**Kick-off memo: plug-in feeder unit, 12 in, 30 A**

Our motor control center customers need a small feeder that an electrician can change without shutting down the bus. It is a drawer-like bucket with its own three-pole breaker and a door. The breaker is ours to design, not to buy in. Larger starter units will follow, so share sheet metal with them where that is cheap.

**Volume and cost:** 4,000 a year; factory cost at most 280 dollars with door.

**Cabinet (fixed)**
- Space 381 mm wide, 305 mm high; guides for a 370 mm wide unit.
- Three vertical bus bars, 6.35 mm thick, 90 mm apart.
- Vertical ground bar, 1 to 3 mm beside the unit at right rear.
- Under the shelf above, a tab 22 x 2 mm to pull against.
- Behind the edge of the shelf below, 15 mm free under the unit.
- Door on two 6.35 mm hinge pins at the left.
- Wireway on the right; the installer brings 10 to 6 AWG copper.

**Electrical**
- 480 V, three phases, 60 Hz; 30 A continuous in 40 °C air.
- 65 kA available fault current.
- UL 845 and UL 489, with their spacings and 10,000 operations; terminals rise 50 K at most.

**Handling**
- At most 10 kg without the door.
- Switching and resetting under 60 N, door shut; plugging in under 150 N.

**Safety**
- While on, the door stays shut against 100 N at its free edge, though a qualified person can release it with a tool; the unit cannot be withdrawn.
- With the door open or the unit not fully home, it cannot be switched on.
- A forced 220 N on any operating control must not beat these locks.
- Off can be padlocked with a 9.5 mm shackle, but never while a contact is welded.

---

**What decides the design**

Three loads matter. A fault of 65 kA must be limited inside a 30 A breaker. A hand may force a blocked control with 220 N. Plugging in means spreading three contacts over 6.35 mm bars; I allow 100 N each, so 300 N. That is twice the permitted effort, so a straight push by hand is out and the unit needs leverage.

**A screwed box around a flat-built pan**

The frame is 370 wide, 200 deep and 280 high: floor, top, back pan and left post in 2 mm DC01, and a 1.2 mm side barrier. In 3 mm, roughly 0.25 m² of main panels would gain 2 kg and take the 8.9 kg unit past 10 kg. A welded box would be stiffer, but the breaker, leads and stabs would have to go in through its openings. Screwed together, the pan can be loaded on the bench while everything is open.

At 4,000 a year the cost aim rules out dedicated dies for large panels. They are punched on a turret and folded, so bends keep simple radii and get reliefs at their ends. The pan's extra holes suit the later starter units and need no second panel. Serrated screws on unpainted pads bond the pieces to earth.

**Breaker upright, cables below**

The breaker stands at the left with its line end up. Laid across, it would put one end's lugs toward the wireway but turn the toggle sideways, and the handle would need a linkage. Upright, handle and toggle move together. Below the case 58 mm remains for bending the load cables, which enter through a 100 x 190 window in the barrier, lined with edging.

The stabs stand 90 apart and the poles 25.4 apart. Solid copper links would need three bent shapes and would hold the stabs rigidly. I use 8 AWG leads, one size above the 10 AWG that 30 A needs, because they lie ahead of the breaker. They leave each stab its 0.7 mm of float to either side. A moulded brace holds them apart during a fault.

**Getting onto the bus**

A 3 mm steel lever on the top plate straddles the shelf's tab. Its lugs stand 19 mm from the pivot and its grip reaches to 95 mm, which is 5:1 at the end. At mid-grip, 59 mm out, 300 x 19/59 = 97 N. A jacking screw would need less force, but many turns and a tool.

Each stab is a tinned CuCr1Zr clip with a steel backup spring. Its throat is about 4.5 mm, so the bar opens it by nearly 2 mm. A sprung copper clip reaches the ground bar.

**One straight stroke works the handle and the locks**

The handle moves a slide that carries the toggle's knob 28 mm. A rotary handle would need a crank, and the withdrawal lock would still need a straight lift. Here the slide's finger lifts an interlock bar 25 mm, into the path of the racking lever.

- With the lever open, a sprung pawl enters the bar's notch and blocks the handle.
- With the door open, another pawl blocks the slide; a finger on the door moves it aside. Both pawls use the same spring, for cost.
- As the handle rises, a hook swings in before the door's catch. A slotted defeater releases it.

Slide and interlock bar are tempered C45, as they take the 220 N when the bar is blocked. Other sheet in the operator is DC01 or S355, laser-cut and, where needed, folded.

**A breaker that throws itself open**

The line strap doubles back under the fixed contact, so its upper leg and the arm carry opposite currents about 9.6 mm apart over about 23 mm. At 10 kA they repel with 2x10⁻⁷ x 10,000² x 23/9.6 = 48 N. The strap's lower leg, 17.6 mm from the arm, takes back 26 N. The other 22 N act 37.5 mm from the arm's pin, and the contact sits at 49 mm, so 17 N lift it against the contact spring's 7 to 8 N. The arm therefore lifts before the mechanism acts, and a laminated slot motor strengthens the effect. A straight strap would lack this push. A double-break pole would open two gaps, but needs twelve contact tips instead of six, which works against the cost aim.

With the crossbar open by 25 degrees the contacts stand 18.7 mm apart. Twelve steel plates a pole split the arc, and the gas leaves at the line end, away from the hand.

Case, crossbar, toggle and trip bar are compression-moulded BMC, a thermoset that does not melt under the arc. That asks for draft and rounded inside corners.

Lugs 12 wide at 25.4 pitch leave only 13.4 mm between them. Ribs standing 7 mm beyond the case, each with a groove 10 deep, lengthen the path to meet UL 489.

**Snap action, overload and reset**

Two main springs pass over centre about 25 mm up the stroke and snap the contacts shut. A stainless heater and a current-carrying bimetal sense overload; an armature senses short circuit. Either turns the trip bar, which frees the sear and cradle whatever the handle does.

Resetting takes an estimated 3.1 N m. The toggle reaches 72 mm and leans 16.5 degrees there, which leaves a lever of 69 mm and so 45 N; a 50 mm reach would need 65 N and miss the limit.

If a contact welds, the crossbar stops the toggle's heels with the handle about 15 mm above OFF. The stem then reaches about 1 mm above the 10 mm padlock holes and covers them; set 5 mm higher, they would stay 4 mm open.

**Made and bought**

Small repeated pieces such as stab clips, upper links, straps and arc plates are stamped. The handle, stab housing and lead brace are injection moulded, and the pull handle is die-cast zinc. Pins are turned. Screws, rivets, dowels, ring terminals, edging and the door's quarter-turn latch are bought. Two identical breaker supports and six identical box lugs save tools.

**Building from the back forward**

1. Fit straps, trip units and arc chutes in the breaker base; crimp the shunts to the arms, lower the mechanism, calibrate and close.
2. Load the pan with supports, breaker, bracket and stabs. Thread the leads through and clamp them while the top is open.
3. Hang the operator over the toggle; a peg on the breaker sets its height. Add the post.
4. Join pan to floor, then add barrier, top plate with lever, and gasket. The door is packed loose.

**Check against the brief**

- Space: met. Width is 378.4 over the screw heads; height is 302 with the interlock bar at its upper stop. The lower latch's pawl turns a further 13.2 down, behind the shelf's edge, where 15 is free.
- Guides, bus, ground bar, tab and hinge pins: met. The unit is 370 wide and its stabs stand 90 apart; the ground clip reaches 4 out, for a bar 1 to 3 away; the lever's lugs leave 13.5 for the 2 mm tab; the hinge holes are 6.5 for 6.35 pins.
- Cables: met; each lug leaves 8.4 x 7 above its strap, and bare 6 AWG strands are under 5 across.
- Mass: met by estimate, 8.9 kg without the door.
- Cost: not costed; a costing against the 280 dollars must come before release. The cost aim decided the turret-punched panels, the single-break poles and the shared parts.
- 30 A in 40 °C and 50 K rise: to be tested; estimated loss is 12 W.
- 65 kA, UL spacings and 10,000 operations: to be tested.
- Handle under 60 N: estimated 45 N for resetting, to be tested; the force for switching is still to be worked out. Plugging in under 150 N: 97 N at mid-grip, to be tested; a hand at the grip's inner end would exceed the limit. The grip must start beyond 38 mm from the pivot, where 300 x 19/38 = 150 N, and further out still for the force that the added ground clips bring. The racking pawl's nose, which the grip presses 44 mm out, must move out with it. The grip's inner end also stops the open lever at 115 degrees, so the recut lever needs another stop.
- Door shut while on: missed on the hook alone. Its catch has 5.5 mm of play, so the door can open 2.2 degrees if its quarter-turn latch is undone; the free edge then stands 368 x sin 2.2° = 14 mm out. The door finger's ramp leans 45 degrees, so that the door pawl frees the handle only in about the last degree, where the free edge still stands 368 x sin 1° = 6 mm out. If the door hangs 1.5 mm to the right, that comes at 1.9 degrees, with the edge 12 mm out, where the catch has used 4.7 of its 5.5 mm. A ramp of 37 degrees would need 7.5 mm. A closer catch needs a door that hangs truer, which is to be worked out. Strength at 100 N is to be tested; the 2 mm hook is S355, as DC01 would leave it little reserve. The defeater's axis lies 6 mm inside the edge of the door's opening, so a screwdriver as wide as its 6.7 mm head enters even if the door hangs 1.5 mm to one side; at 3 mm it would have to be a slim one.
- Withdrawal and switching locks: provided; their strength at 220 N is to be tested. While on, the lever still turns about 15 degrees, which moves the unit 5 mm with the stabs on the bus. The lock against a unit not home senses the open lever, not the unit itself; that misses the brief. A feeler on the shelf's tab must hold the bar down until the unit is home; its fit is to be worked out.
- Padlock: met by the given sizes. At OFF the 10 mm holes lie free, about 4 mm above the stem; with a weld the stem covers them, so that not even a thin shackle enters.

Some weak spots stay open. The shunts bend on about 4.9 mm, tighter than usual; their 0.05 mm strands then strain 0.05/9.8 = 0.5 %, and the endurance test must confirm them. The main springs' hooks have an estimated fatigue reserve of only 1.2. After all play, about 1.4 mm of the 2.5 mm reset stroke remains. The case's side walls are highly stressed by arc gas: their stress at 65 kA must be calculated before the tools are cut, and the walls thickened if it is too high. The ground clip may lift above roughly 19 kA. That cannot stay, with 65 kA available: more clips must share the current, their number to be worked out and tested, though they add to the plugging force.

**Next**

The model below lacks the added ground clips, the feeler, a closer catch and the recut lever.

1. Draw in and test the ground clips, feeler and closer catch; test the door finger, hook and padlock holes with them.
2. Recut the lever and its racking pawl to suit the clips' force, and test them; release waits for both steps.

design.py (build123d, millimetres) builds the pieces and their assembly, and ends with product, the parts list, where each made piece names the folder of its shop programs. Its other words: bodies: what moves as one, the first standing still; joins: how the copies of a body hold; joints: a tree, each at 0 in the pose drawn; after: joints that move first; holds_by: the pair that keeps a setting, or hand, or load; lifted: off the floor for this move; stops: copies that meet at the end of a range; loops: pins that close a linkage; followers: pushed along until they touch; springs: their two ends; order: each copy with the way it comes from, and how far; show: about six seconds of the product at work; set: formed after fitting; along: threaded on before the wire is fixed; beside: lies by the product; part_of: the larger machine; yearly: how many are made in a year; spec: the ratings, loads, sizes and flows of such a product; tools: tool points with their payload; harnesses: wires and cables with their ends, holds and runs, cut to length. Part 1 of 5:

FILE: design.py
"""Plug-in motor control center feeder bucket, 12 in, with a three-pole 30 A breaker and its loose door."""

from math import acos, asin, atan2, copysign, cos, degrees, dist, radians, sin, tan

from build123d import *


# ---- Sheet, draft, holes
T, T_LIGHT, T_THIN, T_HEAVY = 2, 1.5, 1.2, 3  # 14, 16, 18 and 11 gauge; bends have an inner radius of one thickness
BEND, WIDE_BEND = 2 * T, 1.5  # carbon steel takes a radius of 1.5 thicknesses
DRAFT, CHAMFER, ROOT_FILLET = 0.5, 0.5, 0.7
EDGE_BREAK, HOLE_GIRTH = 0.2, 30  # panels too large for the tumbler are brushed; fasteners' holes, of less girth than this, are drawn plain
SLOPE = tan(radians(DRAFT))
M3, M4, M5, M6, M8 = 3, 4, 5, 6, 8
CLEAR = {M3: 3.4, M4: 4.5, M5: 5.5, M6: 6.6}
PILOT, COLLAR = 4.5, 1.3  # collars for the frame's M5 thread-rolling screws
SERRATIONS = (12, 1, 0.3)  # under their heads, which bite into pads left bare and so bond the coated pieces; number, width, depth
CLINCH, CLINCH_SHANK = {M3: (4.2, 6.3, 1.5), M4: (5.4, 7.9, 2), M5: (6.4, 8.7, 2)}, 0.9  # self-clinching nuts: hole, body, height
PIN, PIN_PLAY, PIN_TIGHT, PIN_LEAD = 3, 0.1, 0.03, 0.2  # a pressed pin's hole is reamed under size
RIVET_HOLE = 3.1
PEG_LENGTH, PEG_TAPER, HALF_SHEAR = 3, 3, 0.6  # pegs that locate a compression spring

# ---- Frame; origin at its front left lower corner
WIDTH, DEPTH, HEIGHT = 370, 195, 280
FRONT = -5
PAN_Y = DEPTH - BEND
REAR_FLANGE, REAR_INSET = 24, 6
TOP_FLANGE, TOP_EAR, TOP_EAR_LENGTH = 13, 25, 75
LIP_X, LIP_DROP, LIP_CORNER = (21, 331), 16, 3
LIP_SLOTS, LIP_SLOT, LIP_HOLE_X, LIP_HOLE_DROP = (122, 159, 317), (12, 5.5), 201.5, 10.5
LIP_NOTCH = (86, 94, 12)  # from x, to x, depth
DISH_AT, DISH_D, DISH_DEPTH, DISH_SLOT, DISH_SLOT_AT = (121, 35), 32, 5, (12, 6), (116.5, 30)  # its rims are not blended
TOP_HOLE = (290.5, 8)
TAB_NOTCH = (115, 153)  # from y, to y
FLOOR_FLANGE = 31
FLOOR_WINDOW = (156, 175, 21)  # from y, to y, height
FLOOR_HOLES = {11: [(75, 131), (289, 131)], 4: [(237, 58)], 3: [(166, 122), (337, 61)]}  # by diameter
FLOOR_TAB_X, FLOOR_TAB_Y, FLOOR_TAB, FLOOR_TAB_HOLE = 135, 24, (24, 27), 10
LATCH_X, LATCH_Y, LATCH_Z = 23, 36, 11.5
SPARE_LATCH = (334, 31)  # the same lancing, left flat
EYE_D, EYE_SPAN, EYE_ROOT, EYE_FLAT = 13, 31, 20.5, 7.7
LATCH_WINDOW = (-9.5, 26, 11.5)  # left and right of the screw, half length
PAWL_NOSE, PAWL_TAIL, PAWL_WIDTH, LATCH_SPRING, LATCH_TURNS = 24, 13.5, 13, (9, 1, 16), 6  # a spring: outside, wire, fitted length
PULL_AT, PULL_PITCH, PULL_RISE, PULL_CORNER, PULL_SECTION, PULL_LEAN = (216, -1), 84, 24, 15, (9, 6), 20
PULL_FOOT, PULL_HEEL, PULL_HOLE_Y, PULL_RIVET, PULL_RIVET_HEAD = 4, (11, 15), 8.5, 4, 7
PULL_HOLES = [(way * PULL_PITCH / 2, PULL_HOLE_Y) for way in (-1, 1)]
GUIDE_REACH, GUIDE_CHAMFER, RIGHT_GUIDE_TOP = 36, 9, 232
GUIDE_NOTCH, GUIDE_SLOT = (28, 86, 124), (17, 22, 97, 121)  # y behind the pan, then from z, to z
PAN_LOW_SCREWS = [(14, 16), (356, 16)]
PAN_TOP_SCREWS = [(82, 264), (342, 264)]
PAN_SQUARES, PAN_SQUARE = [(142, 188), (303, 188)], 10
PAN_WINDOW = (334.5, 343.5, 31, 51)  # from x, to x, from z, to z
PAN_HOLES = {  # for the starters, transformers and fuse blocks of other units
    3.5: [(93, 28), (213, 25.5), (213, 60), (250.5, 25), (250.5, 59.5)],
    4: [(172, 76.5), (174, 58), (176.5, 114), (176.5, 176), (179.5, 188), (182.5, 193), (183, 52.5), (185.5, 159),
        (188, 36.5), (188.5, 114.5), (195.5, 149), (197.5, 93.5), (197.5, 100), (197.5, 106), (205, 76), (208.5, 111.5),
        (211, 50.5), (211.5, 119.5), (214, 114), (219.5, 111.5), (228, 90), (235.5, 93), (235.5, 99.5), (235.5, 105.5),
        (245.5, 50), (246, 118.5), (253, 90), (254.5, 113.5), (164, 157.5), (169, 161), (203, 194)],
    4.5: [(98, 38), (126.5, 133.5), (126.5, 170.5), (127, 146), (139, 37), (143, 111.5), (165.5, 31), (166.5, 71),
          (171.5, 85.5), (181.5, 26), (182.5, 134), (197.5, 44), (197.5, 53), (198.5, 189), (209, 95), (214, 33.5),
          (216, 92.5), (219.5, 26), (220, 134), (231, 84.5), (235, 43.5), (235, 52.5), (256, 29.5), (265.5, 94.5),
          (268.5, 62), (268.5, 86.5), (269, 126), (269, 146), (285.5, 132.5), (286, 145), (286, 169.5), (299, 34.5),
          (319.5, 50), (319.5, 75), (319.5, 131.5), (324.5, 157), (338.5, 25)],
    5.5: [(139.5, 50), (139.5, 62.5), (151.5, 62.5), (180, 46), (190, 74.5), (190, 101), (200.5, 121), (300.5, 73),
          (312.5, 44.5), (344, 99), (344.5, 209.5)],
    7: [(128, 37), (143.5, 151.5), (287.5, 34.5), (302.5, 151.5)],
}
POST_STEM, POST_HEAD, POST_FOOT = 32, (70, 229), (63, 33)  # depth; depth and height of each step
POST_FACE_Y, POST_FACE_X, POST_FACE_Z = 6, 20.5, (84, 232)
POST_TOE_Y, POST_TOE_X, POST_TOE_TOP, POST_WINDOW = -3, 14, 79, (11, 45, 60)
POST_SLOT, POST_RELIEF = (11.7, 16, -1.5, 14), 5  # a slot: from x, to x, and from z, to z above its tab's lower edge
POST_HOLES = {9: (23.5, 222), 3.5: (14, 222)}  # by diameter; the small one stands further from the bend
POST_TOP_SCREWS = [(9, 264), (56, 264)]
POST_LOW_SCREWS = [(10.5, 19), (55, 19)]
BARRIER_SCREWS = [(9, 259), (9, 17), (175, 17)]
BARRIER_FLANGE, BARRIER_SLOTS, BARRIER_SLOT = 20, (126, 241), (3.5, 19)
BARRIER_WINDOW, BARRIER_CORNER = (60, 160, 45, 235), 10  # way to the wireway
GASKET = (14.5, 6, 277)  # width, thickness, length
GASKET_GROOVES, GASKET_GROOVE, GASKET_ROUND = (4, 10.5), (2.4, 1.2), 1  # from its right edge; a groove's width and depth
BRACKET_Y, BRACKET_RIGHT, BRACKET_Z = 12, 128, (230, 269.5)
BRACKET_HOLES, BRACKET_HOLE_D = [(24 + 38 * k, 249.5) for k in range(3)], 16
BRACKET_SCREWS = [(25.5, 248), (50, 248)]
BRACKET_EAR, BRACKET_FLANGE, BRACKET_LEG = (60, 255.5), 52, (18, 42, 208)  # the ear's end and top; the leg's from y, to y and foot
BRACKET_TONGUE, BRACKET_KNEE, BRACKET_SLOT, BRACKET_WASHER = 18, 227, 6, (4.3, 12, 1.6)
INTERLOCK_X, INTERLOCK_T, INTERLOCK_RIVET, INTERLOCK_SHOULDER = BRACKET_RIGHT + 0.2, T_HEAVY, (40, 240), (4, 3.4)
INTERLOCK_BODY, INTERLOCK_NOSE, INTERLOCK_TAIL = (25, 51, 208, 244), (32, 42, 276.5), 42  # the body: from y, to y, from z, to z
INTERLOCK_NOTCH = (36, 268.8, 272.8)  # to y, from z, to z
INTERLOCK_CALF = (59, 178)  # where the tail is widest, behind the operator's side flange
INTERLOCK_FOOT_X, INTERLOCK_FOOT_Y, INTERLOCK_FOOT_Z = 100, 9, (152, 173.5)
INTERLOCK_LIFT, INTERLOCK_RANGE = 25, [0, 25.5]  # it rests on its rivet until the slide's finger lifts it
CLIP_Z, CLIP_WIDTH, CLIP_T, CLIP_WINDOW, GUIDE_HOLE = 52, 18, 0.8, (13.5, 33), (24, 15)
CLIP_BOW = [(-23, T), (0, T), (0, 15.5), (7, 22), (2.5, 32)]  # 4 proud of the guide, for a ground bar 1 to 3 beside it
CLIP_BEND, CLIP_FINGERS, CLIP_SLIT, CLIP_SLIT_Y = 4, 3, 1, 8
CLIP_RIVETS = [(-16, -4.5), (-16, 4.5)]  # from the guide's inner face and the clip's middle

# ---- Racking lever; origin on its pivot
LEVER_AT, LEVER_LIFT, LEVER_SHOULDER = (218, 7), 0.5, 7
LEVER_FRONT, GRIP_X, GRIP_DROP = -21, (23, 95), 17
LEVER_OUTLINE = [(-103, -21, 1), (-34, -21, 2), (-28.5, -6, 1.5), (-6, -6, 1.5), (3, -19, 2), (17, -19, 1), (17, -12, 3),
                 (23, -12, 3), (23, -15), (95, -15), (82, 83, 17), (40, 81, 40), (-106, -7, 1)]
LEVER_WINDOW = [(60, -12, 1), (84, -12, 8), (73, 73, 10), (47.5, 71.5, 1), (50.5, 51, 1), (38.5, 46, 1), (45, 5, 1), (57.5, 3, 1)]
LEVER_LANCING = [(-42, 7, 1.5), (-33, 0, 1.5), (-27, 2.5, 1.5), (-7, 2.5, 1.5), (-8, 15, 1.5), (-19, 24, 1.5)]
LUG_X, LUG_Y, LUG_NECK, LUG_HEAD, LUG_RISE, LUG_BEND = -19, (-11.5, 8), 9, 15, 9, 2.5
ROCKER_AT, ROCKER_DROP, ROCKER_W, ROCKER_HUB = (222, 34), 8, 8, 7  # the racking pawl under the top plate
ROCKER_TIP, ROCKER_NOSE, ROCKER_POST = (-98, -5), (40, LEVER_AT[1] + LEVER_FRONT + T_HEAVY - ROCKER_AT[1]), (24, 0)  # from its pivot

# ---- Breaker; origin in the middle of its back, X across, Y toward the line end, Z toward the toggle
BREAKER_X, BREAKER_Y, BREAKER_Z = 80, 118, 147
CASE_W, CASE_L, CASE_SPLIT, CASE_H, CASE_WALL, CASE_FLOOR = 76.2, 160, 58, 96, 3, 4
CASE_GROOVE, ARCH_Y, ARCH_R, KEY_WAY, LOAD_SHIELD = 64, 64.5, 6, 9, (-54, 2.5)  # the shield's edge and height
CASE_RECESSES, COVER_RECESSES, RECESS_DEPTH = (6.5, [(39, 15), (32, 42), (-31, 28)]), (5, [(57, 85), (8, 68), (-71, 78)]), 0.9
RECESS_HEAD, CASE_MARKS = (4.9, 0.5, 1), (6, [(72, 45), (-72, 45), (-72, 14)], 0.6)  # a head's diameter, height and slot; last the depth of marks and seams
CASE_SEAMS, SEAM = ([(CASE_GROOVE, 44), (44, 44), (16, 15), (-12, 15)], [(-18, 49), (-30, 46), (-25, 25), (-43, 19), (-43, 13)], [(-5, 32), (-26.2, 32)]), 0.8
POLE = 25.4
POLES = (-POLE, 0, POLE)
MOUNT_Y, MOUNT_SEAT, LID_SCREW_Y, LID_SEAT = 60, 62, 73, 64
MOUNTS = [(i * POLE / 2, j * MOUNT_Y) for j in (1, -1) for i in (-1, 1)]
LID_SCREWS = [(i * POLE / 2, j * LID_SCREW_Y) for j in (1, -1) for i in (-1, 1)]
SHEET, SHEET_T = (-61, 41, -72, 82), 1.5
SUPPORT_X, SUPPORT_FLANGE, SUPPORT_DROP = (-46, 39), 22, 14
SUPPORT_DEPTH = PAN_Y - BREAKER_Y - SHEET_T
SUPPORT_HOLES = [(-37, 50), (29, 40), (29, 57)]
SUPPORT_SCREWS = (-30, 8)
# The breaker's inside
CHAMBER_W, CHAMBER_END, NECK_W, NECK_Y, CASE_PILOT = 18, 52, 12.4, (28.4, 30), 2.9
CASE_FILLET, CELL_W = CASE_FLOOR / 2, 14.4  # the radius where walls meet; the width of the cover's cells
CHUTE_END, WELL_W, WELL_Y, LAP, LAP_Y = 53.5, 28.6, (-46, NECK_Y[0]), (2, 3), (35, 54)
BUTTRESS, BUTTRESS_Y, COVER_TIES = 2.5, (-34, 17), (-18, 6)  # against the arc's pressure: what the outer poles' walls gain, and the cover's cross walls
SIDE_WALLS, RIM_LAP = [way * (POLE + CHAMBER_W / 2) for way in (-1, 1)], (1.8, 110, 2)  # their inner faces; the width, length and height of their lips
HOOD_Y = (31, 35)  # the cover's wall between the mechanism and the arc chutes
POCKET_W, POCKET_Y, POCKET_FLOOR, LUG_SEAT_Y, MOUTH_W, SHUT_OFF = 14, (55, 77.5), 9, 62.9, 8, 3.5
MOUTH_TOP, BULKHEAD_Y, TONGUE_PLAY = {-1: 23, 1: 19.2}, (61, 63.8), 0.15  # -1 is the load end, 1 the line end
PHASE_RIB = 7  # beyond each end, for UL 489's 25.4 through air and 50.8 over surfaces between terminals
PHASE_GROOVE_W, PHASE_GROOVE_Y = 3, 77  # down the middle of each rib
EXHAUST, EXHAUST_X, LINE_KEY_WAY = (2.6, 62, 90), 5.4, 6  # a slot's width, from z, to z
SPIGOT = (7.8, 10)  # round each mounting screw, for 12.7 of creepage across the joint of the case
BOSS, TOGGLE_SLOT = (32, 68, 7.5), (13, -23.8, 12)  # width, length, height; the slot's width, from y, to y
LOCATOR_AT, LOCATOR = (8, 24), (7.8, 11)  # a peg on the boss sets the operator's height on the toggle; diameter, length
STRAP_W, STRAP_T, STRAP_Z, STRAP_TONGUE, STRAP_SCREW_Y, STRAP_SLOT = 10, 2, 12, 8, {-1: -60.5, 1: 57.5}, 11.4
LOOP_Y, LOOP_TIP = (14, 51), 42.5
TERMINAL_Y, TERMINAL, TERMINAL_MOUTH, TERMINAL_SCREW = 70, (12, 24), (8.4, 9), 16
CONTACT, CONTACT_Y = (5, 7, 2), 37  # width, length, thickness
RUNNER_W, RUNNER_Y = 14, (35, 50)
MOTOR_W, MOTOR_SLOT, MOTOR_Y, MOTOR_Z, MOTOR_PLAY, CURB = 16.5, 11, (20, 26), (6.7, 11.3, 29), 0.2, (15, 10)  # the curb's start and top
SHROUD_WALL = 1.2
PLATE_W, PLATE_Y, PLATE_NOTCH, PLATE_TAB = 14.8, (32, 51), (8.4, 13), 8
PLATE_PITCH, PLATE_STAKE, CHEEK_T, CHEEK_LAP = 2.6, (1.6, 0.3), 0.8, 0.3  # spread and height of a staked tab
PLATE_Z = [17 + PLATE_PITCH * k for k in range(12)]
BAFFLE_W, BAFFLE_Y, VENT_D, VENT_X, VENT_Z = 16.4, 51.4, 5, 3.2, range(22, 53, 5)
ARC_BARRIER_Y, ARC_BARRIER_T, ARC_BARRIER_SLOT = 30.6, 1, (5.4, 43.5)  # the slot's width and top
ANVIL_W, ANVIL_Y = 16.5, (32, 47)
BAR_AT, BAR_D, BAR_HALF, OPENING = (-10, 34), 12, 31.4, 25
CARRIER_W, CARRIER_PIN, CARRIER_NOSE, CARRIER_TOP, BEAK_R = 11, 10, 14, 7, 4.5
BLOCKER_W, BLOCKER_Y, BLOCKER_TOP = 23.4, (-13, -9.5), 10
BLOCKED_AT = 16  # shut contacts stop the handle this far above OFF, where its stem covers the padlock holes
ARM_T, ARM_Z, ARM_PIN, ARM_TAIL, ARM_TIP, WIPE, BLOW_OPEN = 3, (-16, -9), (-2, -12.5), -12, (51, -11.5), 1.5, 18
CONTACT_SPRING, CONTACT_SPRING_Y = (6.5, 1, 13), 8
BUFFER_Y, BUFFER_HEAD, BUFFER_STEM, BUFFER_HOLE = 36, (7, 4.5), (3.4, 7), (3, 10)  # diameter, length; the hole squeezes the stem
BUFFERS, BUFFER_POST = [(x, BUFFER_Y) for x in POLES], (7.2, 6.8)  # a post's diameter above and below the cover's rim
UPPER_LINK, LOWER_LINK, LINK_T, LINK_EYE, LINK_PIN, JOURNAL = 27.5, 15, 1, 6.5, (21, 5), (3.6, 2.2)
CRADLE_AT, HANGER_AT, TRIP_ANGLE, CRADLE_LIFT = (13.5, 56), (0.1, 80), 15, 3.3
CRADLE_SOLE, CRADLE_BACK, CRADLE_HEEL, HEEL_ANGLE, STOP_REACH = 2, 8, 12.5, 85, 18
CRADLE_RIM, CRADLE_STEP, STEP_ANGLE, STEP_BITE = 32, 1.7, 150, 0.9
SEAR_AT, SEAR_HUB, SEAR_TOP, SEAR_ROOT, SEAR_BITE, SEAR_TURN = (-20, 70), 4.2, 7, CRADLE_RIM + 0.3, 0.6, 11
SEAR_PIN, SEAR_BORE, SEAR_BEARING = (4, 28), 3.99, 4.1  # a dowel, tight in the sear's ground bore
FRAME_HALF, FRAME_Z, FRAME_Y, FRAME_FLOOR, FRAME_PIN = 13.5, (5.5, 80), (-44.5, 25), (-18, 6), 28
FRAME_SCREWS, FRAME_SEAT, FRAME_PEGS, FRAME_EAR = (-9, 1), 3, [(-6, -14.5), (6, 2.5)], (-25, 51.5, 61)  # the ear's root, foot and top
TOGGLE_AT, TOGGLE_REACH, TOGGLE_KNOB, TOGGLE_W = (-1, 50), 72, 9, 12
SHIELD_R, SHIELD_ARCS, SHIELD_W, SHIELD_PLAY = (48.5, 50.5), (-30, 36.5), 27, 0.35  # it reaches further toward the load end
TOGGLE_ARM_X, TOGGLE_ARM_TOP, TOGGLE_ARM_Y, TOGGLE_HUB, TOGGLE_EYE = 11.2, 47.5, (-6.5, 6.5), 42.7, 4.5
ARM_HEAD, ARM_CROWN, ARM_KEYS = (10.5, 35, 40), 49.5, 7.5  # half the width of a toggle arm's head, and the two heights between which it widens
TOGGLE_RIBS, HOOK_RELIEF = (5.5, 12.5), (17, 6, 0.6)  # from y, to y; length, width and depth of the room for the springs' hooks
SPRING_PIN, RESET_PIN, MAIN_SPRING, MAIN_SPRING_X, NECK_WIDTH = (0.5, 45.5), (22, 10.5), (8, 1.5, 2.2), 6.35, 1.8  # a hooked spring: outside, wire, mouth
MAIN_HOOK = 5.5  # low hooks leave the most length to the coils
KNEE_PIN, KNEE_NECK, ANCHOR_PIN, ANCHOR_NECK, KEY_HOLE = (PIN, 17), 2, (4, 2 * TOGGLE_ARM_X + T_THIN), 2.5, 2
ANCHOR_HEAD, HANGER_HEAD, TOGGLE_PIN, TOGGLE_HEAD = (4.8, 1), (4, 0.5), 3.3, (4.5, 0.6)
TRIP_AT, TRIP_D, TRIP_TURN, PADDLE_W, PADDLE = (-38, CASE_SPLIT), 6, 8, 8, [(4, 12), (3, 16.5)]  # thickness and drop of root and end
TRIP_WAY = 7.2  # the case stays clear of the trip bar, which moves with the frame's ears as they give under load
TRIP_SPRING, TRIP_SPRING_Y, TRIP_TAIL, TRIP_HALF = (5.5, 0.45, 10), 7, (10, 3), 33.9
CATCH, CATCH_BOSS = (10, 11), 4
BUTTON_AT, BUTTON_D, BUTTON_FOOT, BUTTON_GUIDE, BUTTON_PROUD = (-POLE, -47.5), 3.2, (6.5, 2.5), 7.5, 4
BUTTON_PLAY = 1  # idle travel, so that the cover can't press the button on the trip bar
RISER_Y, RISER_TOP = -52.6, 36
PIGTAIL, PIGTAIL_Z = (8, 1), (17, 26, 38, 44)  # width and thickness; its foot, the two ends of its free run, and its top
BIMETAL, BIMETAL_Y, BIMETAL_Z = (10, 1.5, 45), -50.3, 8  # width, thickness, height
HEATER_T, HEATER_Y, HEATER_Z = 2, -37, (BIMETAL_Z + BIMETAL[1], 40)
SILL_Y, SILL_Z, SILL_SCREW_Y, SILL_HOLE, SILL_PILOT = (BUTTRESS_Y[0], -24), HEATER_Z[0] + HEATER_T, -29, 3.1, (2.4, 6.6)
ADJUSTER_Z, ADJUSTER_LENGTH, ADJUSTER_COLLAR = 49, 8, 1
ADJUSTER_GAP = 1.3  # at 20 C; set by current, to trip at 125 % in air of 25 C and so 110 % in 40 C, with the bimetal near 95 C
YOKE_HALF, YOKE_LEG, YOKE_HEIGHT, YOKE_PAD = 6.6, 7, 19, 3
YOKE_AT = (HEATER_Y + HALF_SHEAR, 16)
ARMATURE_AT, ARMATURE_PIN, ARMATURE_BACK, ARMATURE_PLATE, ARMATURE_PULL = (-41, 19), 2, -5.4, (5, 17), 5.5
ARMATURE_TIP, ARMATURE_TAIL = (-1.1, 25), -6
ARMATURE_SPRING, ARMATURE_SPRING_Z = (4, 0.35, 6.2), 28
SLEEVE, SLEEVE_WALL, SLEEVE_Z = (7.4, 2.5, 4), 0.5, 38.5  # width, thickness, length
SLEEVE_BELL = 0.4  # its mouth is rounded where the shunt's ropes flex

# ---- Handle operator; origin on the cover's face, at its lower edge, in line with the toggle
OPERATOR_Y, OPERATOR_Z = -24, 88
COVER_X, COVER_H, COVER_RIM, COVER_RELIEF = (-42.5, 44.5), 136, 11.5, 2.5  # the rim backs the door hook against a pull on the door
COVER_NOTCH = (6, 91, 95.5)  # in the rim: from y, from z, to z
COVER_D, CREST_GAP = POST_FACE_Y - OPERATOR_Y, BRACKET_Y - POST_FACE_Y
COVER_WALL_TOP, WING_X, WING_TABS, WING_TAB = 131, -68, (5, 124), 7
WING_HOOK, WING_PLAY = (9, 5), 0.3  # reach and drop of the hooks behind the post's face
CREST_X, CREST_TOP, CREST_LIPS, CREST_SCREW = (-38, 43), 157, (11.5, 26.5), (-3, 150)
CREST_LIP_TOP, CREST_DIP = 158, (5, 155)  # the dip between the lips: half width and floor
CREST_SPACER, BASE_HANGER = (CLEAR[M6], 10), (82, 12)  # the base hangs on the crest's screw too
HANDLE_X, HANDLE_Z, TRAVEL = -7, 52.5, 28
RESET, UPRIGHT = 2.5, 18  # travel below OFF, and above it to where the toggle stands upright
WINDOW_W, WINDOW_Z = 50, (34.5, 94)
EAR_REACH, EAR_Z, EAR_R, PADLOCK_D = 26, 73, 8.5, 10
GRIP_W, GRIP, GRIP_Y, GRIP_WALL, GRIP_WEB, CAP_T, CAP_SEAT = 48, (18, 35), -37, 2.5, 1.4, 1.5, 3
STEM, STEM_CORNER, STEM_FILLET = (44, 24), 4, 1.5
FLAG_W, FLAG_Z, FLAG_Y, FLAG_T = 62, (-47, 46), T + 0.3, 2.5
HANDLE_BOSSES, HANDLE_BOSS, ACCESS_D = (-28, 36), (8.4, 3.5), 10  # heights; a boss's diameter and pilot; holes for the driver
SLIDE_Y, SLIDE_W, SLIDE_TABS, SLIDE_TAB, SLIDE_TOP, TONGUE_END = 20, 48, (-16.5, 16.5), 12.5, 144, -28.5
TONGUE_HOLE = 5.5  # at OFF it lets a 4 mm key through to the middle load terminal
FINGER_X, FINGER_Z, FINGER_H, FINGER_REACH = SLIDE_W / 2 + WIDE_BEND * T + T / 2, 74.5, 7, 20
FINGER_ROOT, FINGER_TAPER, FINGER_RELIEF = 22, (BEND + 3, 12), 6  # its height at the bend, and where that falls away
BASE_X, BASE_TOP, BASE_SIDE, BASE_RELIEF, BASE_TAB = (-58, 57), 119, (22, 96), 4, (34, 64, 114, 13)
BASE_FLANGE = [(34, 22), (83, 22, 2), (83, 42, 1), (49, 46, 1), (49, 61, 1), (67, 61, 1), (67, 55), (83, 55, 1), (83, 97, 2),
               (64, 99), (64, 110), (34, 110)]
BASE_SCREWS, BASE_LEDGE = [(-50, 20), (-50, 105)], (-40, COVER_X[1], 13)  # the ledge: from x, to x, front edge
BASE_WINDOW, LOCATOR_SLOT = (33, 73.5), (11, 8.2)  # for the breaker's toggle and its locating peg
BASE_FOOT_X, BASE_FOOT = 24, (16, 18, BREAKER_Y - CASE_H - OPERATOR_Y)  # width, height and reach
HOOK_AT, HOOK_Y, HOOK_SWING = (35.5, 88), 12, 16
HOOK_RELEASE, HOOK_STOP_Z = 11, 9.5  # a pin meets the cover's rim there, long before the hook's spring passes centre
HOOK_OUTLINE = [(-9, 3, 2), (-7, -7, 3), (6, -45, 1), (17, -45, 1), (14.5, -15, 20), (14.5, 35, 1), (4.5, 35, 1), (2, 22)]
HOOK_DWELL = (14.5, 7)  # below its ramp the hook's edge stands upright at OFF, so that the reset stroke turns it no further
HOOK_POST, BASE_POST, HOOK_SPRING = (5.5, -7), (43, 114), (5, 0.5, 3.2)
POST_LENGTH, SPRING_Y = 22, 26.5
STUD_LENGTH, STUD_HEAD, STUD_NECK = 8, 1, (1.5, 1)  # DIN 1469 grooved pin with a neck for a spring's hook
DOOR_PAWL_AT, DOOR_PAWL_R, DOOR_PAWL_LEG, DOOR_PAWL_NOSE = (31, 62), 6, (-1.5, 2.5, 73), (3.8, 54, 12)
DOOR_PAWL_SHUT, DOOR_PAWL_SWING = 4.7, 8  # it frees the slide from 3 degrees, so the door may hang 1.5 to either side
PAWL_POST, PAWL_ANCHOR = (-1.5, -42), (3, 14)
STANDOFF_D, WELD_STANDOFF, PAWL_SHOULDER = 7.1, (12, COVER_D - SLIDE_Y - T), (5, 2.4)
CAM_PIN_X, CAM_PIN_Z, CAM_PIN_D = 33.5, 101, 6
BUSH_FLANGE, BUSH_D, BUSH_RECESS, BUSH_TIGHT = (12.5, 1), 9, (7, 3), 0.05  # flange and recess: diameter, depth
DEFEATER_HEAD, DEFEATER_D, DEFEATER_FLATS, DEFEATER_SLOT = 6.7, 5, 4, (1.5, 1.5)
DEFEATER_TENON, DEFEATER_STAKE = 3.3, (1.2, 0.8)  # its length as turned; spread and height of the staked end

# ---- Stabs; origin on the back of the pan behind the middle stab, Y up, Z toward the bus
STAB_X, STAB_Z, STAB_PITCH = 216, 219, 90
PHASES = (STAB_PITCH, 0, -STAB_PITCH)
HOUSING_W, HOUSING_Y, HOUSING_Z, HOUSING_WALL = 236, (-24, 61), (5, 33), 2.5
HOUSING_SKIRT, HOUSING_LIP, HOUSING_STEPS = 33, (-46, 89), (-0.3, 1.5, 4.5)  # how far sides, top and lip reach over the pan
HOUSING_CORNER, HOUSING_EDGE = 3.5, 2
HOUSING_SCREWS, HOUSING_WELL, HOUSING_SEAT = [(40, 24), (-40, 24)], 10.5, 9
DIVIDER, CELL_CORNER = (1.2, 40), 1.2  # thickness and height of the walls between the leads
STAB_WINDOW, STAB_H, STAB_T, STAB_EAR, BACKUP_T = (22, 25), 24, 1.5, 15, 0.8
STAB_LEG = [(9.5, 14.5), (9.5, 31), (3.5, 48), (9.5, 55)]  # throat 4.4 between the bends, for a vertical bus bar of 6.35 (UL 845 plug-in joint)
STAB_FOOT, STAB_CHAMFER, STAB_EAR_W = STAB_LEG[0][1], (4, 5), 12
SPOUTS, SPOUT, SPOUT_ROUND = [(90, 35), (59.5, 35), (34, 46)], (20, 8), 1  # wide enough for a lead to pass aslant; both mouths are rounded
STAB_RIB, STAB_WEB, STAB_PAD = (6.3, 10), 2.3, 10
STAB_WASHER = (4.3, 9, 1)  # DIN 6796 conical washer, pressed flat
RING_T, RING_BARREL = 1, (6.5, 8, 16)  # the barrel's diameter, start and end
RING_D, RING_NECK, RING_BORE, RING_MM2 = 10, 5, 4.5, 10  # the barrel takes 8 AWG to 10 mm2

# ---- Wiring
AMPS = 30
LEAD_WIRE, LEAD_D, LEAD_CORE = "AWG8 black XLPE 600 V 105 C", 5.5, 3.3  # across the insulation, and across the strands under a lug's screw
LEAD_LENGTHS = [(80, 89), (148, 73), (241, 56)]  # from the stab to the tie, and on to the lug
LEAD_LEAN, LEAD_Z = 40, STAB_Z + SPOUTS[0][1]  # from the pan to the breaker the leads run level, side by side, this far off square
LEAD_EASE = 10  # each cuts the corner above its stab by so much
LEAD_DROP = (68, 22)  # the upper channel's lead comes down to the others between these distances from the brace
LEAD_SEAT, LEAD_ENTRY = STRAP_Z + STRAP_T + LEAD_CORE / 2, TERMINAL_Y + TERMINAL[0] / 2  # where a lead enters its lug
ROPE = "1x1 bare copper rope, brown, highly flexible"  # 1 mm2 of 0.05 strands
ROPE_D, ROPE_PITCH, ROPES = 1.5, 1.6, 4  # a pole's shunt is a row of them
ROPE_X = [ROPE_PITCH * (k - (ROPES - 1) / 2) for k in range(ROPES)]
ROPE_LENGTH, ROPE_MIDDLE = 36, (-26, 25)  # of their S, with the contacts open
ROPE_RELIEF = (10, 2.2)  # width and depth of their way through the back of the crossbar's blocker
GUARD_W, GUARD_T, GUARD_END = 12, 0.25, (-26, 14)  # the shunt guard's foot ends over the head of the trip unit's screw
EDGING_WALL, EDGING_LAP, EDGING_GAP = 1, 5, 1  # round the side barrier's window; its ends meet at the top
# The lead brace; origin on the upper breaker support under the middle lead, Y along the leads toward the stabs
LANES = [x * cos(radians(LEAD_LEAN)) for x in POLES]
BRACE_AT, BRACE_T, BRACE_FILLET = 42, 3.5, 1  # from the middle lug; its wall
BRACE_SEAT = LEAD_Z - LEAD_D / 2 - (BREAKER_Z + MOUNT_Y + SUPPORT_DROP)
BRACE_EAR, BRACE_NOTCH = (5, 8), (8, 9)  # the last ear's width and height; a notch's floor and mouth
BRACE_SOLE, BRACE_ARM = (-40, -3), (22, 24, 3)  # from x, to x; the arm's underside at its root and its end, and the root's radius
BRACE_SCREWS = [(LANES[0] + way * LANES[2] / 2, 0) for way in (-1, 1)]
BRACE_BOSS, BRACE_PILOT, BRACE_CORE = 9, (3.5, 13), 4.5  # the pilot's diameter and depth; the bore above it
BRACE_PEGS, BRACE_PEG, BRACE_PEG_HOLE = [(-37.5, 0), (LANES[0], 0)], (2.4, 2), 2.6  # a peg's diameter and length
SADDLE, SADDLE_HEAD, TIE_Y = (4, 15, 3.5), (10, 3), 8.5  # width, reach and thickness; width and length

# ---- Door; origin at the lower left corner of its face
DOOR_W, DOOR_H, DOOR_D = 378, 303, 20
DOOR_RELIEF = BEND + 0.3  # the corners' notches reach past the bends
DOOR_AT, DOOR_TURN, DOOR_LEAN = (-221, 367), 13.5, 18
DOOR_OPENING = (65, 142, 128, 224.5)  # its right edge leaves room for a screwdriver on the defeater
NAMEPLATE, NAMEPLATE_AT, NAMEPLATE_PITCH = (95, 32, 1.5), (102.5, 268), 84
PLUG_AT, PLUG_D, PLUG_HOLE = (306.5, 220), 30, 22.5  # 22 mm device hole
DOOR_LATCH_AT, DOOR_LATCH_D = (DOOR_W - 22, DOOR_H / 2), 12
CAM, CAM_DEPTH, CAM_SQUARE = (36, 14), 25.5, 5.5  # it turns behind the side barrier's flange
DOOR_SHUT, DOOR_GAP = (100.5, 97), 3  # the operator's origin behind the shut door
DOOR_CATCH_AT, DOOR_FINGER_AT = (47, 50), (38, -4)  # from that origin
DOOR_CATCH, DOOR_BARB, DOOR_FOOT = (20, 32), (7.5, 22.5), 24  # width and length; the barb's reach and its face; the welded feet
DOOR_FINGER = (20, 32, 12, 12)  # width and length, and the length and rise of its ramp
HINGE_AT, HINGE_HOLE, HINGE_INSET, HINGE_LEAF = (10, 13.5), 6.5, 50, (12, 30)  # for the cabinet's 6.35 pins
HINGE_FLANGE = 15  # shallower than the others, so that the unit passes the door when it stands 110 degrees open


# ---- Plane geometry
def swung(point, angle, about=(0, 0)):
    """A point of a piece that is turned by angle about its origin, which lies at about."""
    c, s = cos(radians(angle)), sin(radians(angle))
    return about[0] + point[0] * c - point[1] * s, about[1] + point[0] * s + point[1] * c


def heading(a, b):
    return degrees(atan2(b[1] - a[1], b[0] - a[0]))


def peg(spring):
    """The diameter of a peg inside a coil."""
    return spring[0] - 2 * spring[1] - 0.2


def less(a, b):
    return a[0] - b[0], a[1] - b[1]


def knee(bar_angle):
    """Where the two links meet, with the cradle latched."""
    foot = swung(LINK_PIN, bar_angle, BAR_AT)
    span = dist(HANGER_AT, foot)
    fold = degrees(acos((span ** 2 + UPPER_LINK ** 2 - LOWER_LINK ** 2) / (2 * span * UPPER_LINK)))
    return swung((UPPER_LINK, 0), heading(HANGER_AT, foot) - fold, HANGER_AT)


def toggle_angle(handle):
    """How far the toggle leans toward OFF with the handle this far up."""
    return degrees(asin((UPRIGHT - handle) / TOGGLE_REACH))


def resting(a, b, u, d):
    """The height of a round of this diameter that lies at u on the line from a to b."""
    slope = radians(heading(a, b))
    return a[1] + (u - a[0]) * tan(slope) + d / 2 / cos(slope)


TOGGLE_SWING = toggle_angle(0)
KNEE_AT, FOOT_AT = knee(OPENING), swung(LINK_PIN, OPENING, BAR_AT)
SPRING_PIN_AT, RESET_PIN_AT = (swung(pin, TOGGLE_SWING, TOGGLE_AT) for pin in (SPRING_PIN, RESET_PIN))
MAIN_SPRING_LENGTH = dist(KNEE_AT, SPRING_PIN_AT) + (KNEE_NECK + ANCHOR_NECK) / 2 + 2 * MAIN_SPRING[1]
STOP_AT = swung((STOP_REACH, -CRADLE_BACK - PIN / 2), heading(CRADLE_AT, HANGER_AT) - TRIP_ANGLE, CRADLE_AT)
CARRIER_CHIN = resting(ARM_PIN, swung((1, 0), BLOW_OPEN, ARM_PIN), CARRIER_NOSE, ARM_Z[1] - ARM_Z[0])
ARM_BACK = [swung(p, OPENING, BAR_AT) for p in ((CARRIER_NOSE, ARM_Z[1]), ARM_TIP)]
BUFFER_Z = resting(*ARM_BACK, BUFFER_Y, BUFFER_HEAD[0]) + BUFFER_HEAD[1] - BUFFER_HEAD[0] / 2
# The pins pass freely through their holes, and are tight only on a land next to a shoulder or at their last end
KNEE_END = [(PIN, LINK_T), (PIN - PIN_PLAY, MAIN_SPRING_X - (NECK_WIDTH + JOURNAL[1]) / 2 - LINK_T), (KNEE_NECK, NECK_WIDTH),
            (PIN - PIN_PLAY, (KNEE_PIN[1] - NECK_WIDTH) / 2 - MAIN_SPRING_X)]
KNEE_STEPS = [*KNEE_END[::-1], JOURNAL, *KNEE_END]
ANCHOR_SHANK, ANCHOR_END = ANCHOR_PIN[0] - PIN_PLAY, (ANCHOR_PIN[1] - NECK_WIDTH) / 2 - MAIN_SPRING_X
ANCHOR_STEPS = [ANCHOR_HEAD, (ANCHOR_PIN[0], T_THIN), (ANCHOR_SHANK, ANCHOR_END - T_THIN), (ANCHOR_NECK, NECK_WIDTH),
                (ANCHOR_SHANK, 2 * MAIN_SPRING_X - NECK_WIDTH), (ANCHOR_NECK, NECK_WIDTH), (ANCHOR_SHANK, ANCHOR_END + ANCHOR_HEAD[1])]
RESET_STEPS = [(ANCHOR_PIN[0], T_THIN), (ANCHOR_SHANK, ANCHOR_PIN[1] - T_THIN)]
TOGGLE_STEPS = [TOGGLE_HEAD, (PIN, TOGGLE_PIN)]
HANGER_TENON = (PIN, LINK_T + 0.2)  # what stands proud of the link fills its countersink
HANGER_STEPS = [HANGER_TENON, JOURNAL, HANGER_TENON]
EXHAUSTS = [x + way * EXHAUST_X for x in POLES for way in (-1, 1)]
MOUTH_FLARE = (CASE_SPLIT - STRAP_Z) * tan(radians(SHUT_OFF))
MOUTH = [(-MOUTH_W / 2, STRAP_Z), (MOUTH_W / 2, STRAP_Z), (MOUTH_W / 2 + MOUTH_FLARE, CASE_SPLIT), (-MOUTH_W / 2 - MOUTH_FLARE, CASE_SPLIT)]
TAIL_TOP = TRIP_AT[1] + TRIP_TAIL[1] / 2
BUTTON_Z = TAIL_TOP + BUTTON_PLAY
BUTTON_TRAVEL = BUTTON_PLAY + (TRIP_AT[0] - BUTTON_AT[1] - BUTTON_FOOT[0] / 2 - TRIP_TAIL[1] / 2 * tan(radians(TRIP_TURN / 2))) * tan(radians(TRIP_TURN))
HOOK_POST_AT = swung(HOOK_POST, -HOOK_SWING, HOOK_AT)
PAWL_POST_AT = swung(PAWL_POST, 0, DOOR_PAWL_AT)

HOOK_SPRING_LENGTH = dist(HOOK_POST_AT, BASE_POST) + (PIN + STUD_NECK[0]) / 2 + 2 * HOOK_SPRING[1]
PAWL_SPRING_LENGTH = dist(PAWL_POST_AT, PAWL_ANCHOR) + STUD_NECK[0] + 2 * HOOK_SPRING[1]
HOOK_STOP = swung((COVER_X[1] - T - PIN / 2 - HOOK_AT[0], HOOK_STOP_Z), HOOK_SWING + HOOK_RELEASE)
ROCKER_POST_AT = swung(ROCKER_POST, 0, ROCKER_AT)
ROCKER_ANCHOR = less(ROCKER_POST_AT, (0, dist(PAWL_POST_AT, PAWL_ANCHOR)))  # both pawls take the same spring
BRACE_FOOT = swung((0, BRACE_AT), -LEAD_LEAN, (0, -SHEET_T - LEAD_SEAT))  # on the breaker support

# ---- Sketch planes and figures
CUT, KEEP = Mode.SUBTRACT, Mode.INTERSECT
THROUGH = 400
X, Y, Z = Vector(1, 0, 0), Vector(0, 1, 0), Vector(0, 0, 1)


def plan(z=0):
    """Sketch in x and y; extrudes toward +z."""
    return Plane.XY.offset(z)


def side(x=0):
    """Sketch in y and z; extrudes toward +x."""
    return Plane.YZ.offset(x)


def front(y=0):
    """Sketch in x and z; extrudes toward -y."""
    return Plane.XZ.offset(-y)


def rear(y=0):
    """Sketch in z and x; extrudes toward +y."""
    return Plane.ZX.offset(y)


def outline(corners, mode=Mode.ADD):
    """A polygon; a third number rounds that corner."""
    if sum(a[0] * b[1] - a[1] * b[0] for a, b in zip(corners, corners[1:] + corners[:1])) < 0:
        corners = corners[::-1]
    points, ends, edges = [Vector(c[0], c[1]) for c in corners], [], []
    for k, (corner, p) in enumerate(zip(corners, points)):
        radius = corner[2] if len(corner) > 2 else 0
        if not radius:
            ends.append((p, p))
            continue
        a, b = (points[k - 1] - p).normalized(), (points[(k + 1) % len(points)] - p).normalized()
        half = acos(a.dot(b)) / 2
        ends.append((p + a * radius / tan(half), p + b * radius / tan(half)))
        edges.append(Edge.make_three_point_arc(ends[-1][0], p + (a + b).normalized() * (radius / sin(half) - radius), ends[-1][1]))
    edges += [Edge.make_line(ends[k - 1][1], e[0]) for k, e in enumerate(ends) if (ends[k - 1][1] - e[0]).length > 1e-6]
    face = Face(Wire.combine(edges)[0])
    add(face if face.normal_at().Z > 0 else -face, mode=mode)


def rect(u0, u1, v0, v1, radius=0, mode=Mode.ADD):
    outline([(u0, v0, radius), (u1, v0, radius), (u1, v1, radius), (u0, v1, radius)], mode)


def band(width, v0, v1, radius=0, mode=Mode.ADD, at=(0,)):
    """Rectangles of one width, centred on each u in at."""
    for u in at:
        rect(u - width / 2, u + width / 2, v0, v1, radius, mode)


def parted(width, reach, at=(0,)):
    """Bands that are widest on the parting line v = 0, with draft to both sides of it."""
    for u in at:
        outline([(u + way * (width / 2 - abs(v) * SLOPE), way * v) for way in (-1, 1) for v in (-reach, 0, reach)])


def discs(d, centres=((0, 0),), mode=Mode.ADD):
    with Locations(*centres):
        Circle(d / 2, mode=mode)


def slots(size, centres=((0, 0),), angle=0, mode=Mode.ADD):
    with Locations(*centres):
        SlotOverall(*size, rotation=angle, mode=mode)


def folded(path, t, radius=None, lift=0):
    """The section of a bent sheet; the metal lies left of the path. With a lift, it is that of a second sheet nested so far left of it."""
    radius = radius or t
    points = [Vector(*p) for p in path]
    ways = [(b - a).normalized() for a, b in zip(points, points[1:])]
    near, far = [], []
    for p, a, b in zip(points, ways[:1] + ways, ways + ways[-1:]):
        turn = a.cross(b).Z
        for face, depth in ((near, lift), (far, lift + t)):
            q = p + Vector(-a.Y - b.Y, a.X + b.X) * depth / (1 + a.dot(b))
            face.append((q.X, q.Y, 0 if abs(turn) < 1e-9 else radius + t - depth if turn > 0 else radius + depth))
    outline(near + far[::-1])


def pierce(reach=THROUGH):
    """Cuts the last sketch through, to both sides."""
    extrude(amount=reach, both=True, mode=CUT)


def blend(moulding, axis, at, radius=ROOT_FILLET, within=0.01):
    """Rounds the new edges of the last feature that lie at this level: a pocket's floor, or the root of a rib or boss."""
    fillet(moulding.edges(Select.LAST).filter_by_position(axis, at - within, at + within), radius)


def break_edges(panel, size, t=T, girth=HOLE_GIRTH):
    """Breaks the edges between the two sides of a sheet and its cut faces; a size of 0 leaves them as punched."""
    if not size:
        return
    sides = [face for face in panel.faces() if 2 * face.area > t * sum(edge.length for edge in face.edges())]
    cut = {edge for face in panel.faces() if face not in sides for edge in face.edges()}
    rims = [wire for face in sides for wire in [face.outer_wire(), *face.inner_wires().filter_by(lambda hole: hole.length > girth)]]
    chamfer([edge for wire in rims for edge in wire.edges() if edge in cut], size)


def collars(face, centres, t=T):
    """Pilot holes through a sheet, drawn out to collars on this face of it."""
    for d, length, mode in ((PILOT + t, COLLAR, Mode.ADD), (PILOT, COLLAR + t, CUT)):
        with BuildSketch(face.offset(COLLAR)) as rings:
            discs(d, centres)
        extrude(rings.sketch, -length, mode=mode)


# ---- Frame
def make_top_plate(edge_break=EDGE_BREAK):
    with BuildPart() as plate:
        with BuildSketch(front()):
            folded([(WIDTH, -TOP_EAR - 3), (WIDTH, 0), (0, 0), (0, -TOP_EAR)], T)
        extrude(amount=-PAN_Y)
        with BuildSketch(side()):
            rect(TOP_EAR_LENGTH, DEPTH, -2 * TOP_EAR, -TOP_FLANGE, 2)
        pierce()
        with BuildSketch(side(LIP_X[0])):
            folded([(0, 0), (FRONT, 0), (FRONT, -LIP_DROP)], T)
        extrude(amount=LIP_X[1] - LIP_X[0])
        fillet(plate.edges(Select.LAST).filter_by(Axis.Y).group_by(Axis.Z)[0], LIP_CORNER)
        # Rear flanges on both sides of the stab housing, with a round relief at each end
        for x0, x1 in ((2 * BEND, STAB_X - HOUSING_W / 2 - T), (STAB_X + HOUSING_W / 2 + T, WIDTH - 2 * BEND)):
            with BuildSketch():
                discs(BEND, [(x0 - T, PAN_Y), (x1 + T, PAN_Y)])
            pierce(T)
            with BuildSketch(side(x0)):
                folded([(DEPTH, -REAR_FLANGE), (DEPTH, 0), (PAN_Y - 1, 0)], T)
            extrude(amount=x1 - x0)
        with BuildSketch(front(FRONT)):
            slots(LIP_SLOT, [(x, -LIP_HOLE_DROP) for x in LIP_SLOTS])
            discs(4, [(LIP_HOLE_X, -LIP_HOLE_DROP)])
            rect(*LIP_NOTCH[:2], -LIP_NOTCH[2], 1)
            band(2 * ROCKER_W, -ROCKER_DROP - T - 0.7, 0.7 - ROCKER_DROP, at=[ROCKER_AT[0] + ROCKER_NOSE[0]])  # behind the lever's grip
        pierce(-FRONT)
        # Dish behind the lever's tip, which guides the interlock bar
        for drop, mode in ((T, Mode.ADD), (0, CUT)):
            with Locations((*DISH_AT, -DISH_DEPTH / 2 - drop)):
                Cone(DISH_D / 2, DISH_D / 2 + DISH_DEPTH, DISH_DEPTH, mode=mode)
        with BuildSketch(plan()):
            slots(DISH_SLOT, [DISH_SLOT_AT], 90)
            band(INTERLOCK_T + 1, INTERLOCK_NOSE[0] - 0.5, INTERLOCK_NOSE[1] + 0.5, at=[INTERLOCK_X + INTERLOCK_T / 2])
            discs(5.1, [LEVER_AT, TOP_HOLE])
            discs(STANDOFF_D, [ROCKER_AT])
            discs(PIN, [ROCKER_ANCHOR])
            rect(STAB_X - HOUSING_LIP[1] - 1, STAB_X - HOUSING_LIP[0] + 1, PAN_Y - 3, DEPTH)
        pierce()
        with BuildSketch(plan()):
            rect(WIDTH - BEND - 0.5, WIDTH + 1, *TAB_NOTCH)
        pierce(BEND + 1)
        for x, centres in ((0, POST_TOP_SCREWS), (WIDTH, BARRIER_SCREWS[:1])):
            with BuildSketch(side(x)):
                discs(CLEAR[M5], [(y, z - HEIGHT) for y, z in centres])
            pierce(T)
        collars(rear(DEPTH), [(z - HEIGHT, x) for x, z in PAN_TOP_SCREWS])
        break_edges(plate, edge_break)
    return plate.part


def make_bottom_plate(edge_break=EDGE_BREAK):
    tab_w, tab_h = FLOOR_TAB
    with BuildPart() as plate:
        with BuildSketch(front(FRONT)):
            folded([(0, FLOOR_FLANGE), (0, 0), (WIDTH, 0), (WIDTH, FLOOR_FLANGE)], T)
        extrude(amount=FRONT - PAN_Y)
        fillet(plate.edges().filter_by(Axis.X).group_by(Axis.Z)[-1], 3)
        with BuildSketch(side(REAR_INSET)):
            folded([(PAN_Y - 1, 0), (DEPTH, 0), (DEPTH, REAR_FLANGE)], T)
        extrude(amount=WIDTH - 2 * REAR_INSET)
        with BuildSketch(plan()):
            for x, y in ((LATCH_X, LATCH_Y), SPARE_LATCH):
                band(-2 * LATCH_WINDOW[0], y - EYE_ROOT, y + EYE_ROOT, 1.4, at=[x])
                rect(x, x + LATCH_WINDOW[1], y - LATCH_WINDOW[2], y + LATCH_WINDOW[2], 1)
            x, y = SPARE_LATCH
            for way in (-1, 1):
                band(EYE_D, y + way * EYE_FLAT, y + way * EYE_ROOT, mode=CUT, at=[x])
                discs(EYE_D, [(x, y + way * EYE_FLAT)], CUT)
                discs(CLEAR[M6], [(x, y + way * EYE_FLAT)])
            band(tab_w + 6, FLOOR_TAB_Y - 3, FLOOR_TAB_Y + tab_h + 1, 1, at=[FLOOR_TAB_X])
            for d, centres in FLOOR_HOLES.items():
                discs(d, centres)
        pierce()
        with Locations(*[Pos(*PULL_AT) * Pos(*at) * Rot(180, 0, 0) for at in PULL_HOLES]):
            CounterSinkHole((PULL_RIVET + PIN_PLAY) / 2, PULL_RIVET_HEAD / 2, T, 90)
        # The latch's two eyes, lanced up
        for way in (-1, 1):
            y = LATCH_Y + way * EYE_SPAN / 2
            with BuildSketch(side(LATCH_X)):
                folded([(y, LATCH_Z), (y, 0), (LATCH_Y + way * EYE_ROOT, 0)][::way], T)
            extrude(amount=EYE_D / 2, both=True)
            with BuildSketch(front(y)):
                discs(EYE_D, [(LATCH_X, LATCH_Z)])
            extrude(amount=-way * T)
        with BuildSketch(side(FLOOR_TAB_X)):
            folded([(FLOOR_TAB_Y - 3, 0), (FLOOR_TAB_Y + T, 0), (FLOOR_TAB_Y + T, tab_h)], T)
        extrude(amount=tab_w / 2, both=True)
        fillet(plate.edges(Select.LAST).filter_by(Axis.Y).group_by(Axis.Z)[-1], 3)
        with BuildSketch(front(LATCH_Y)):
            discs(CLEAR[M6], [(LATCH_X, LATCH_Z)])
            discs(4, [(FLOOR_TAB_X, FLOOR_TAB_HOLE)])
        pierce(EYE_ROOT)
        with BuildSketch(side()):
            discs(CLEAR[M5], POST_LOW_SCREWS)
            rect(*FLOOR_WINDOW[:2], -1, FLOOR_WINDOW[2])
        pierce(BEND + 1)
        with BuildSketch(side(WIDTH)):
            discs(CLEAR[M5], BARRIER_SCREWS[1:])
        pierce(T)
        collars(rear(DEPTH), [(z, x) for x, z in PAN_LOW_SCREWS])
        break_edges(plate, edge_break)
    return plate.part


def make_back_pan(edge_break=EDGE_BREAK):
    top = HEIGHT - BEND
    with BuildPart() as pan:
        with BuildSketch(plan(BEND)):
            folded([(0, GUIDE_REACH), (0, 0), (WIDTH, 0), (WIDTH, GUIDE_REACH)], T)
        extrude(amount=top - BEND)
        with BuildSketch(front()):
            rect(WIDTH - BEND - 1, WIDTH, RIGHT_GUIDE_TOP, top)
        pierce()
        chamfer(pan.edges().filter_by(Axis.X).group_by(Axis.Y)[-1], GUIDE_CHAMFER)
        with BuildSketch(side(WIDTH)):
            rect(GUIDE_NOTCH[0], 2 * GUIDE_REACH, *GUIDE_NOTCH[1:], 2)
            rect(*GUIDE_SLOT)
            rect(*CLIP_WINDOW, CLIP_Z - CLIP_WIDTH / 2 - 1, CLIP_Z + CLIP_WIDTH / 2 + 1)
            discs(RIVET_HOLE, [GUIDE_HOLE])
        pierce(T)
        with BuildSketch(front()):
            for d, centres in PAN_HOLES.items():
                discs(d, centres)
            with Locations(*PAN_SQUARES):
                Rectangle(PAN_SQUARE, PAN_SQUARE)
            rect(*PAN_WINDOW, 1)
            slots((SPOUT[0] + 4.5, SPOUT[1] + 4.5), [(STAB_X - x, STAB_Z + z) for x, z in SPOUTS])
        pierce(T)
        break_edges(pan, edge_break, girth=0)  # the spare holes lie open to the hand as well
        with BuildSketch(front()):
            discs(RIVET_HOLE, [(WIDTH - T + x, CLIP_Z + z) for x, z in CLIP_RIVETS])
            discs(CLEAR[M5], PAN_LOW_SCREWS + PAN_TOP_SCREWS)
            discs(CLEAR[M5], [(BREAKER_X + x, BREAKER_Z + z) for x in SUPPORT_SCREWS for z in (MOUNT_Y, -MOUNT_Y)])
            discs(CLINCH[M5][0], [(STAB_X - x, STAB_Z + z) for x, z in HOUSING_SCREWS])
        pierce(T)
    return pan.part
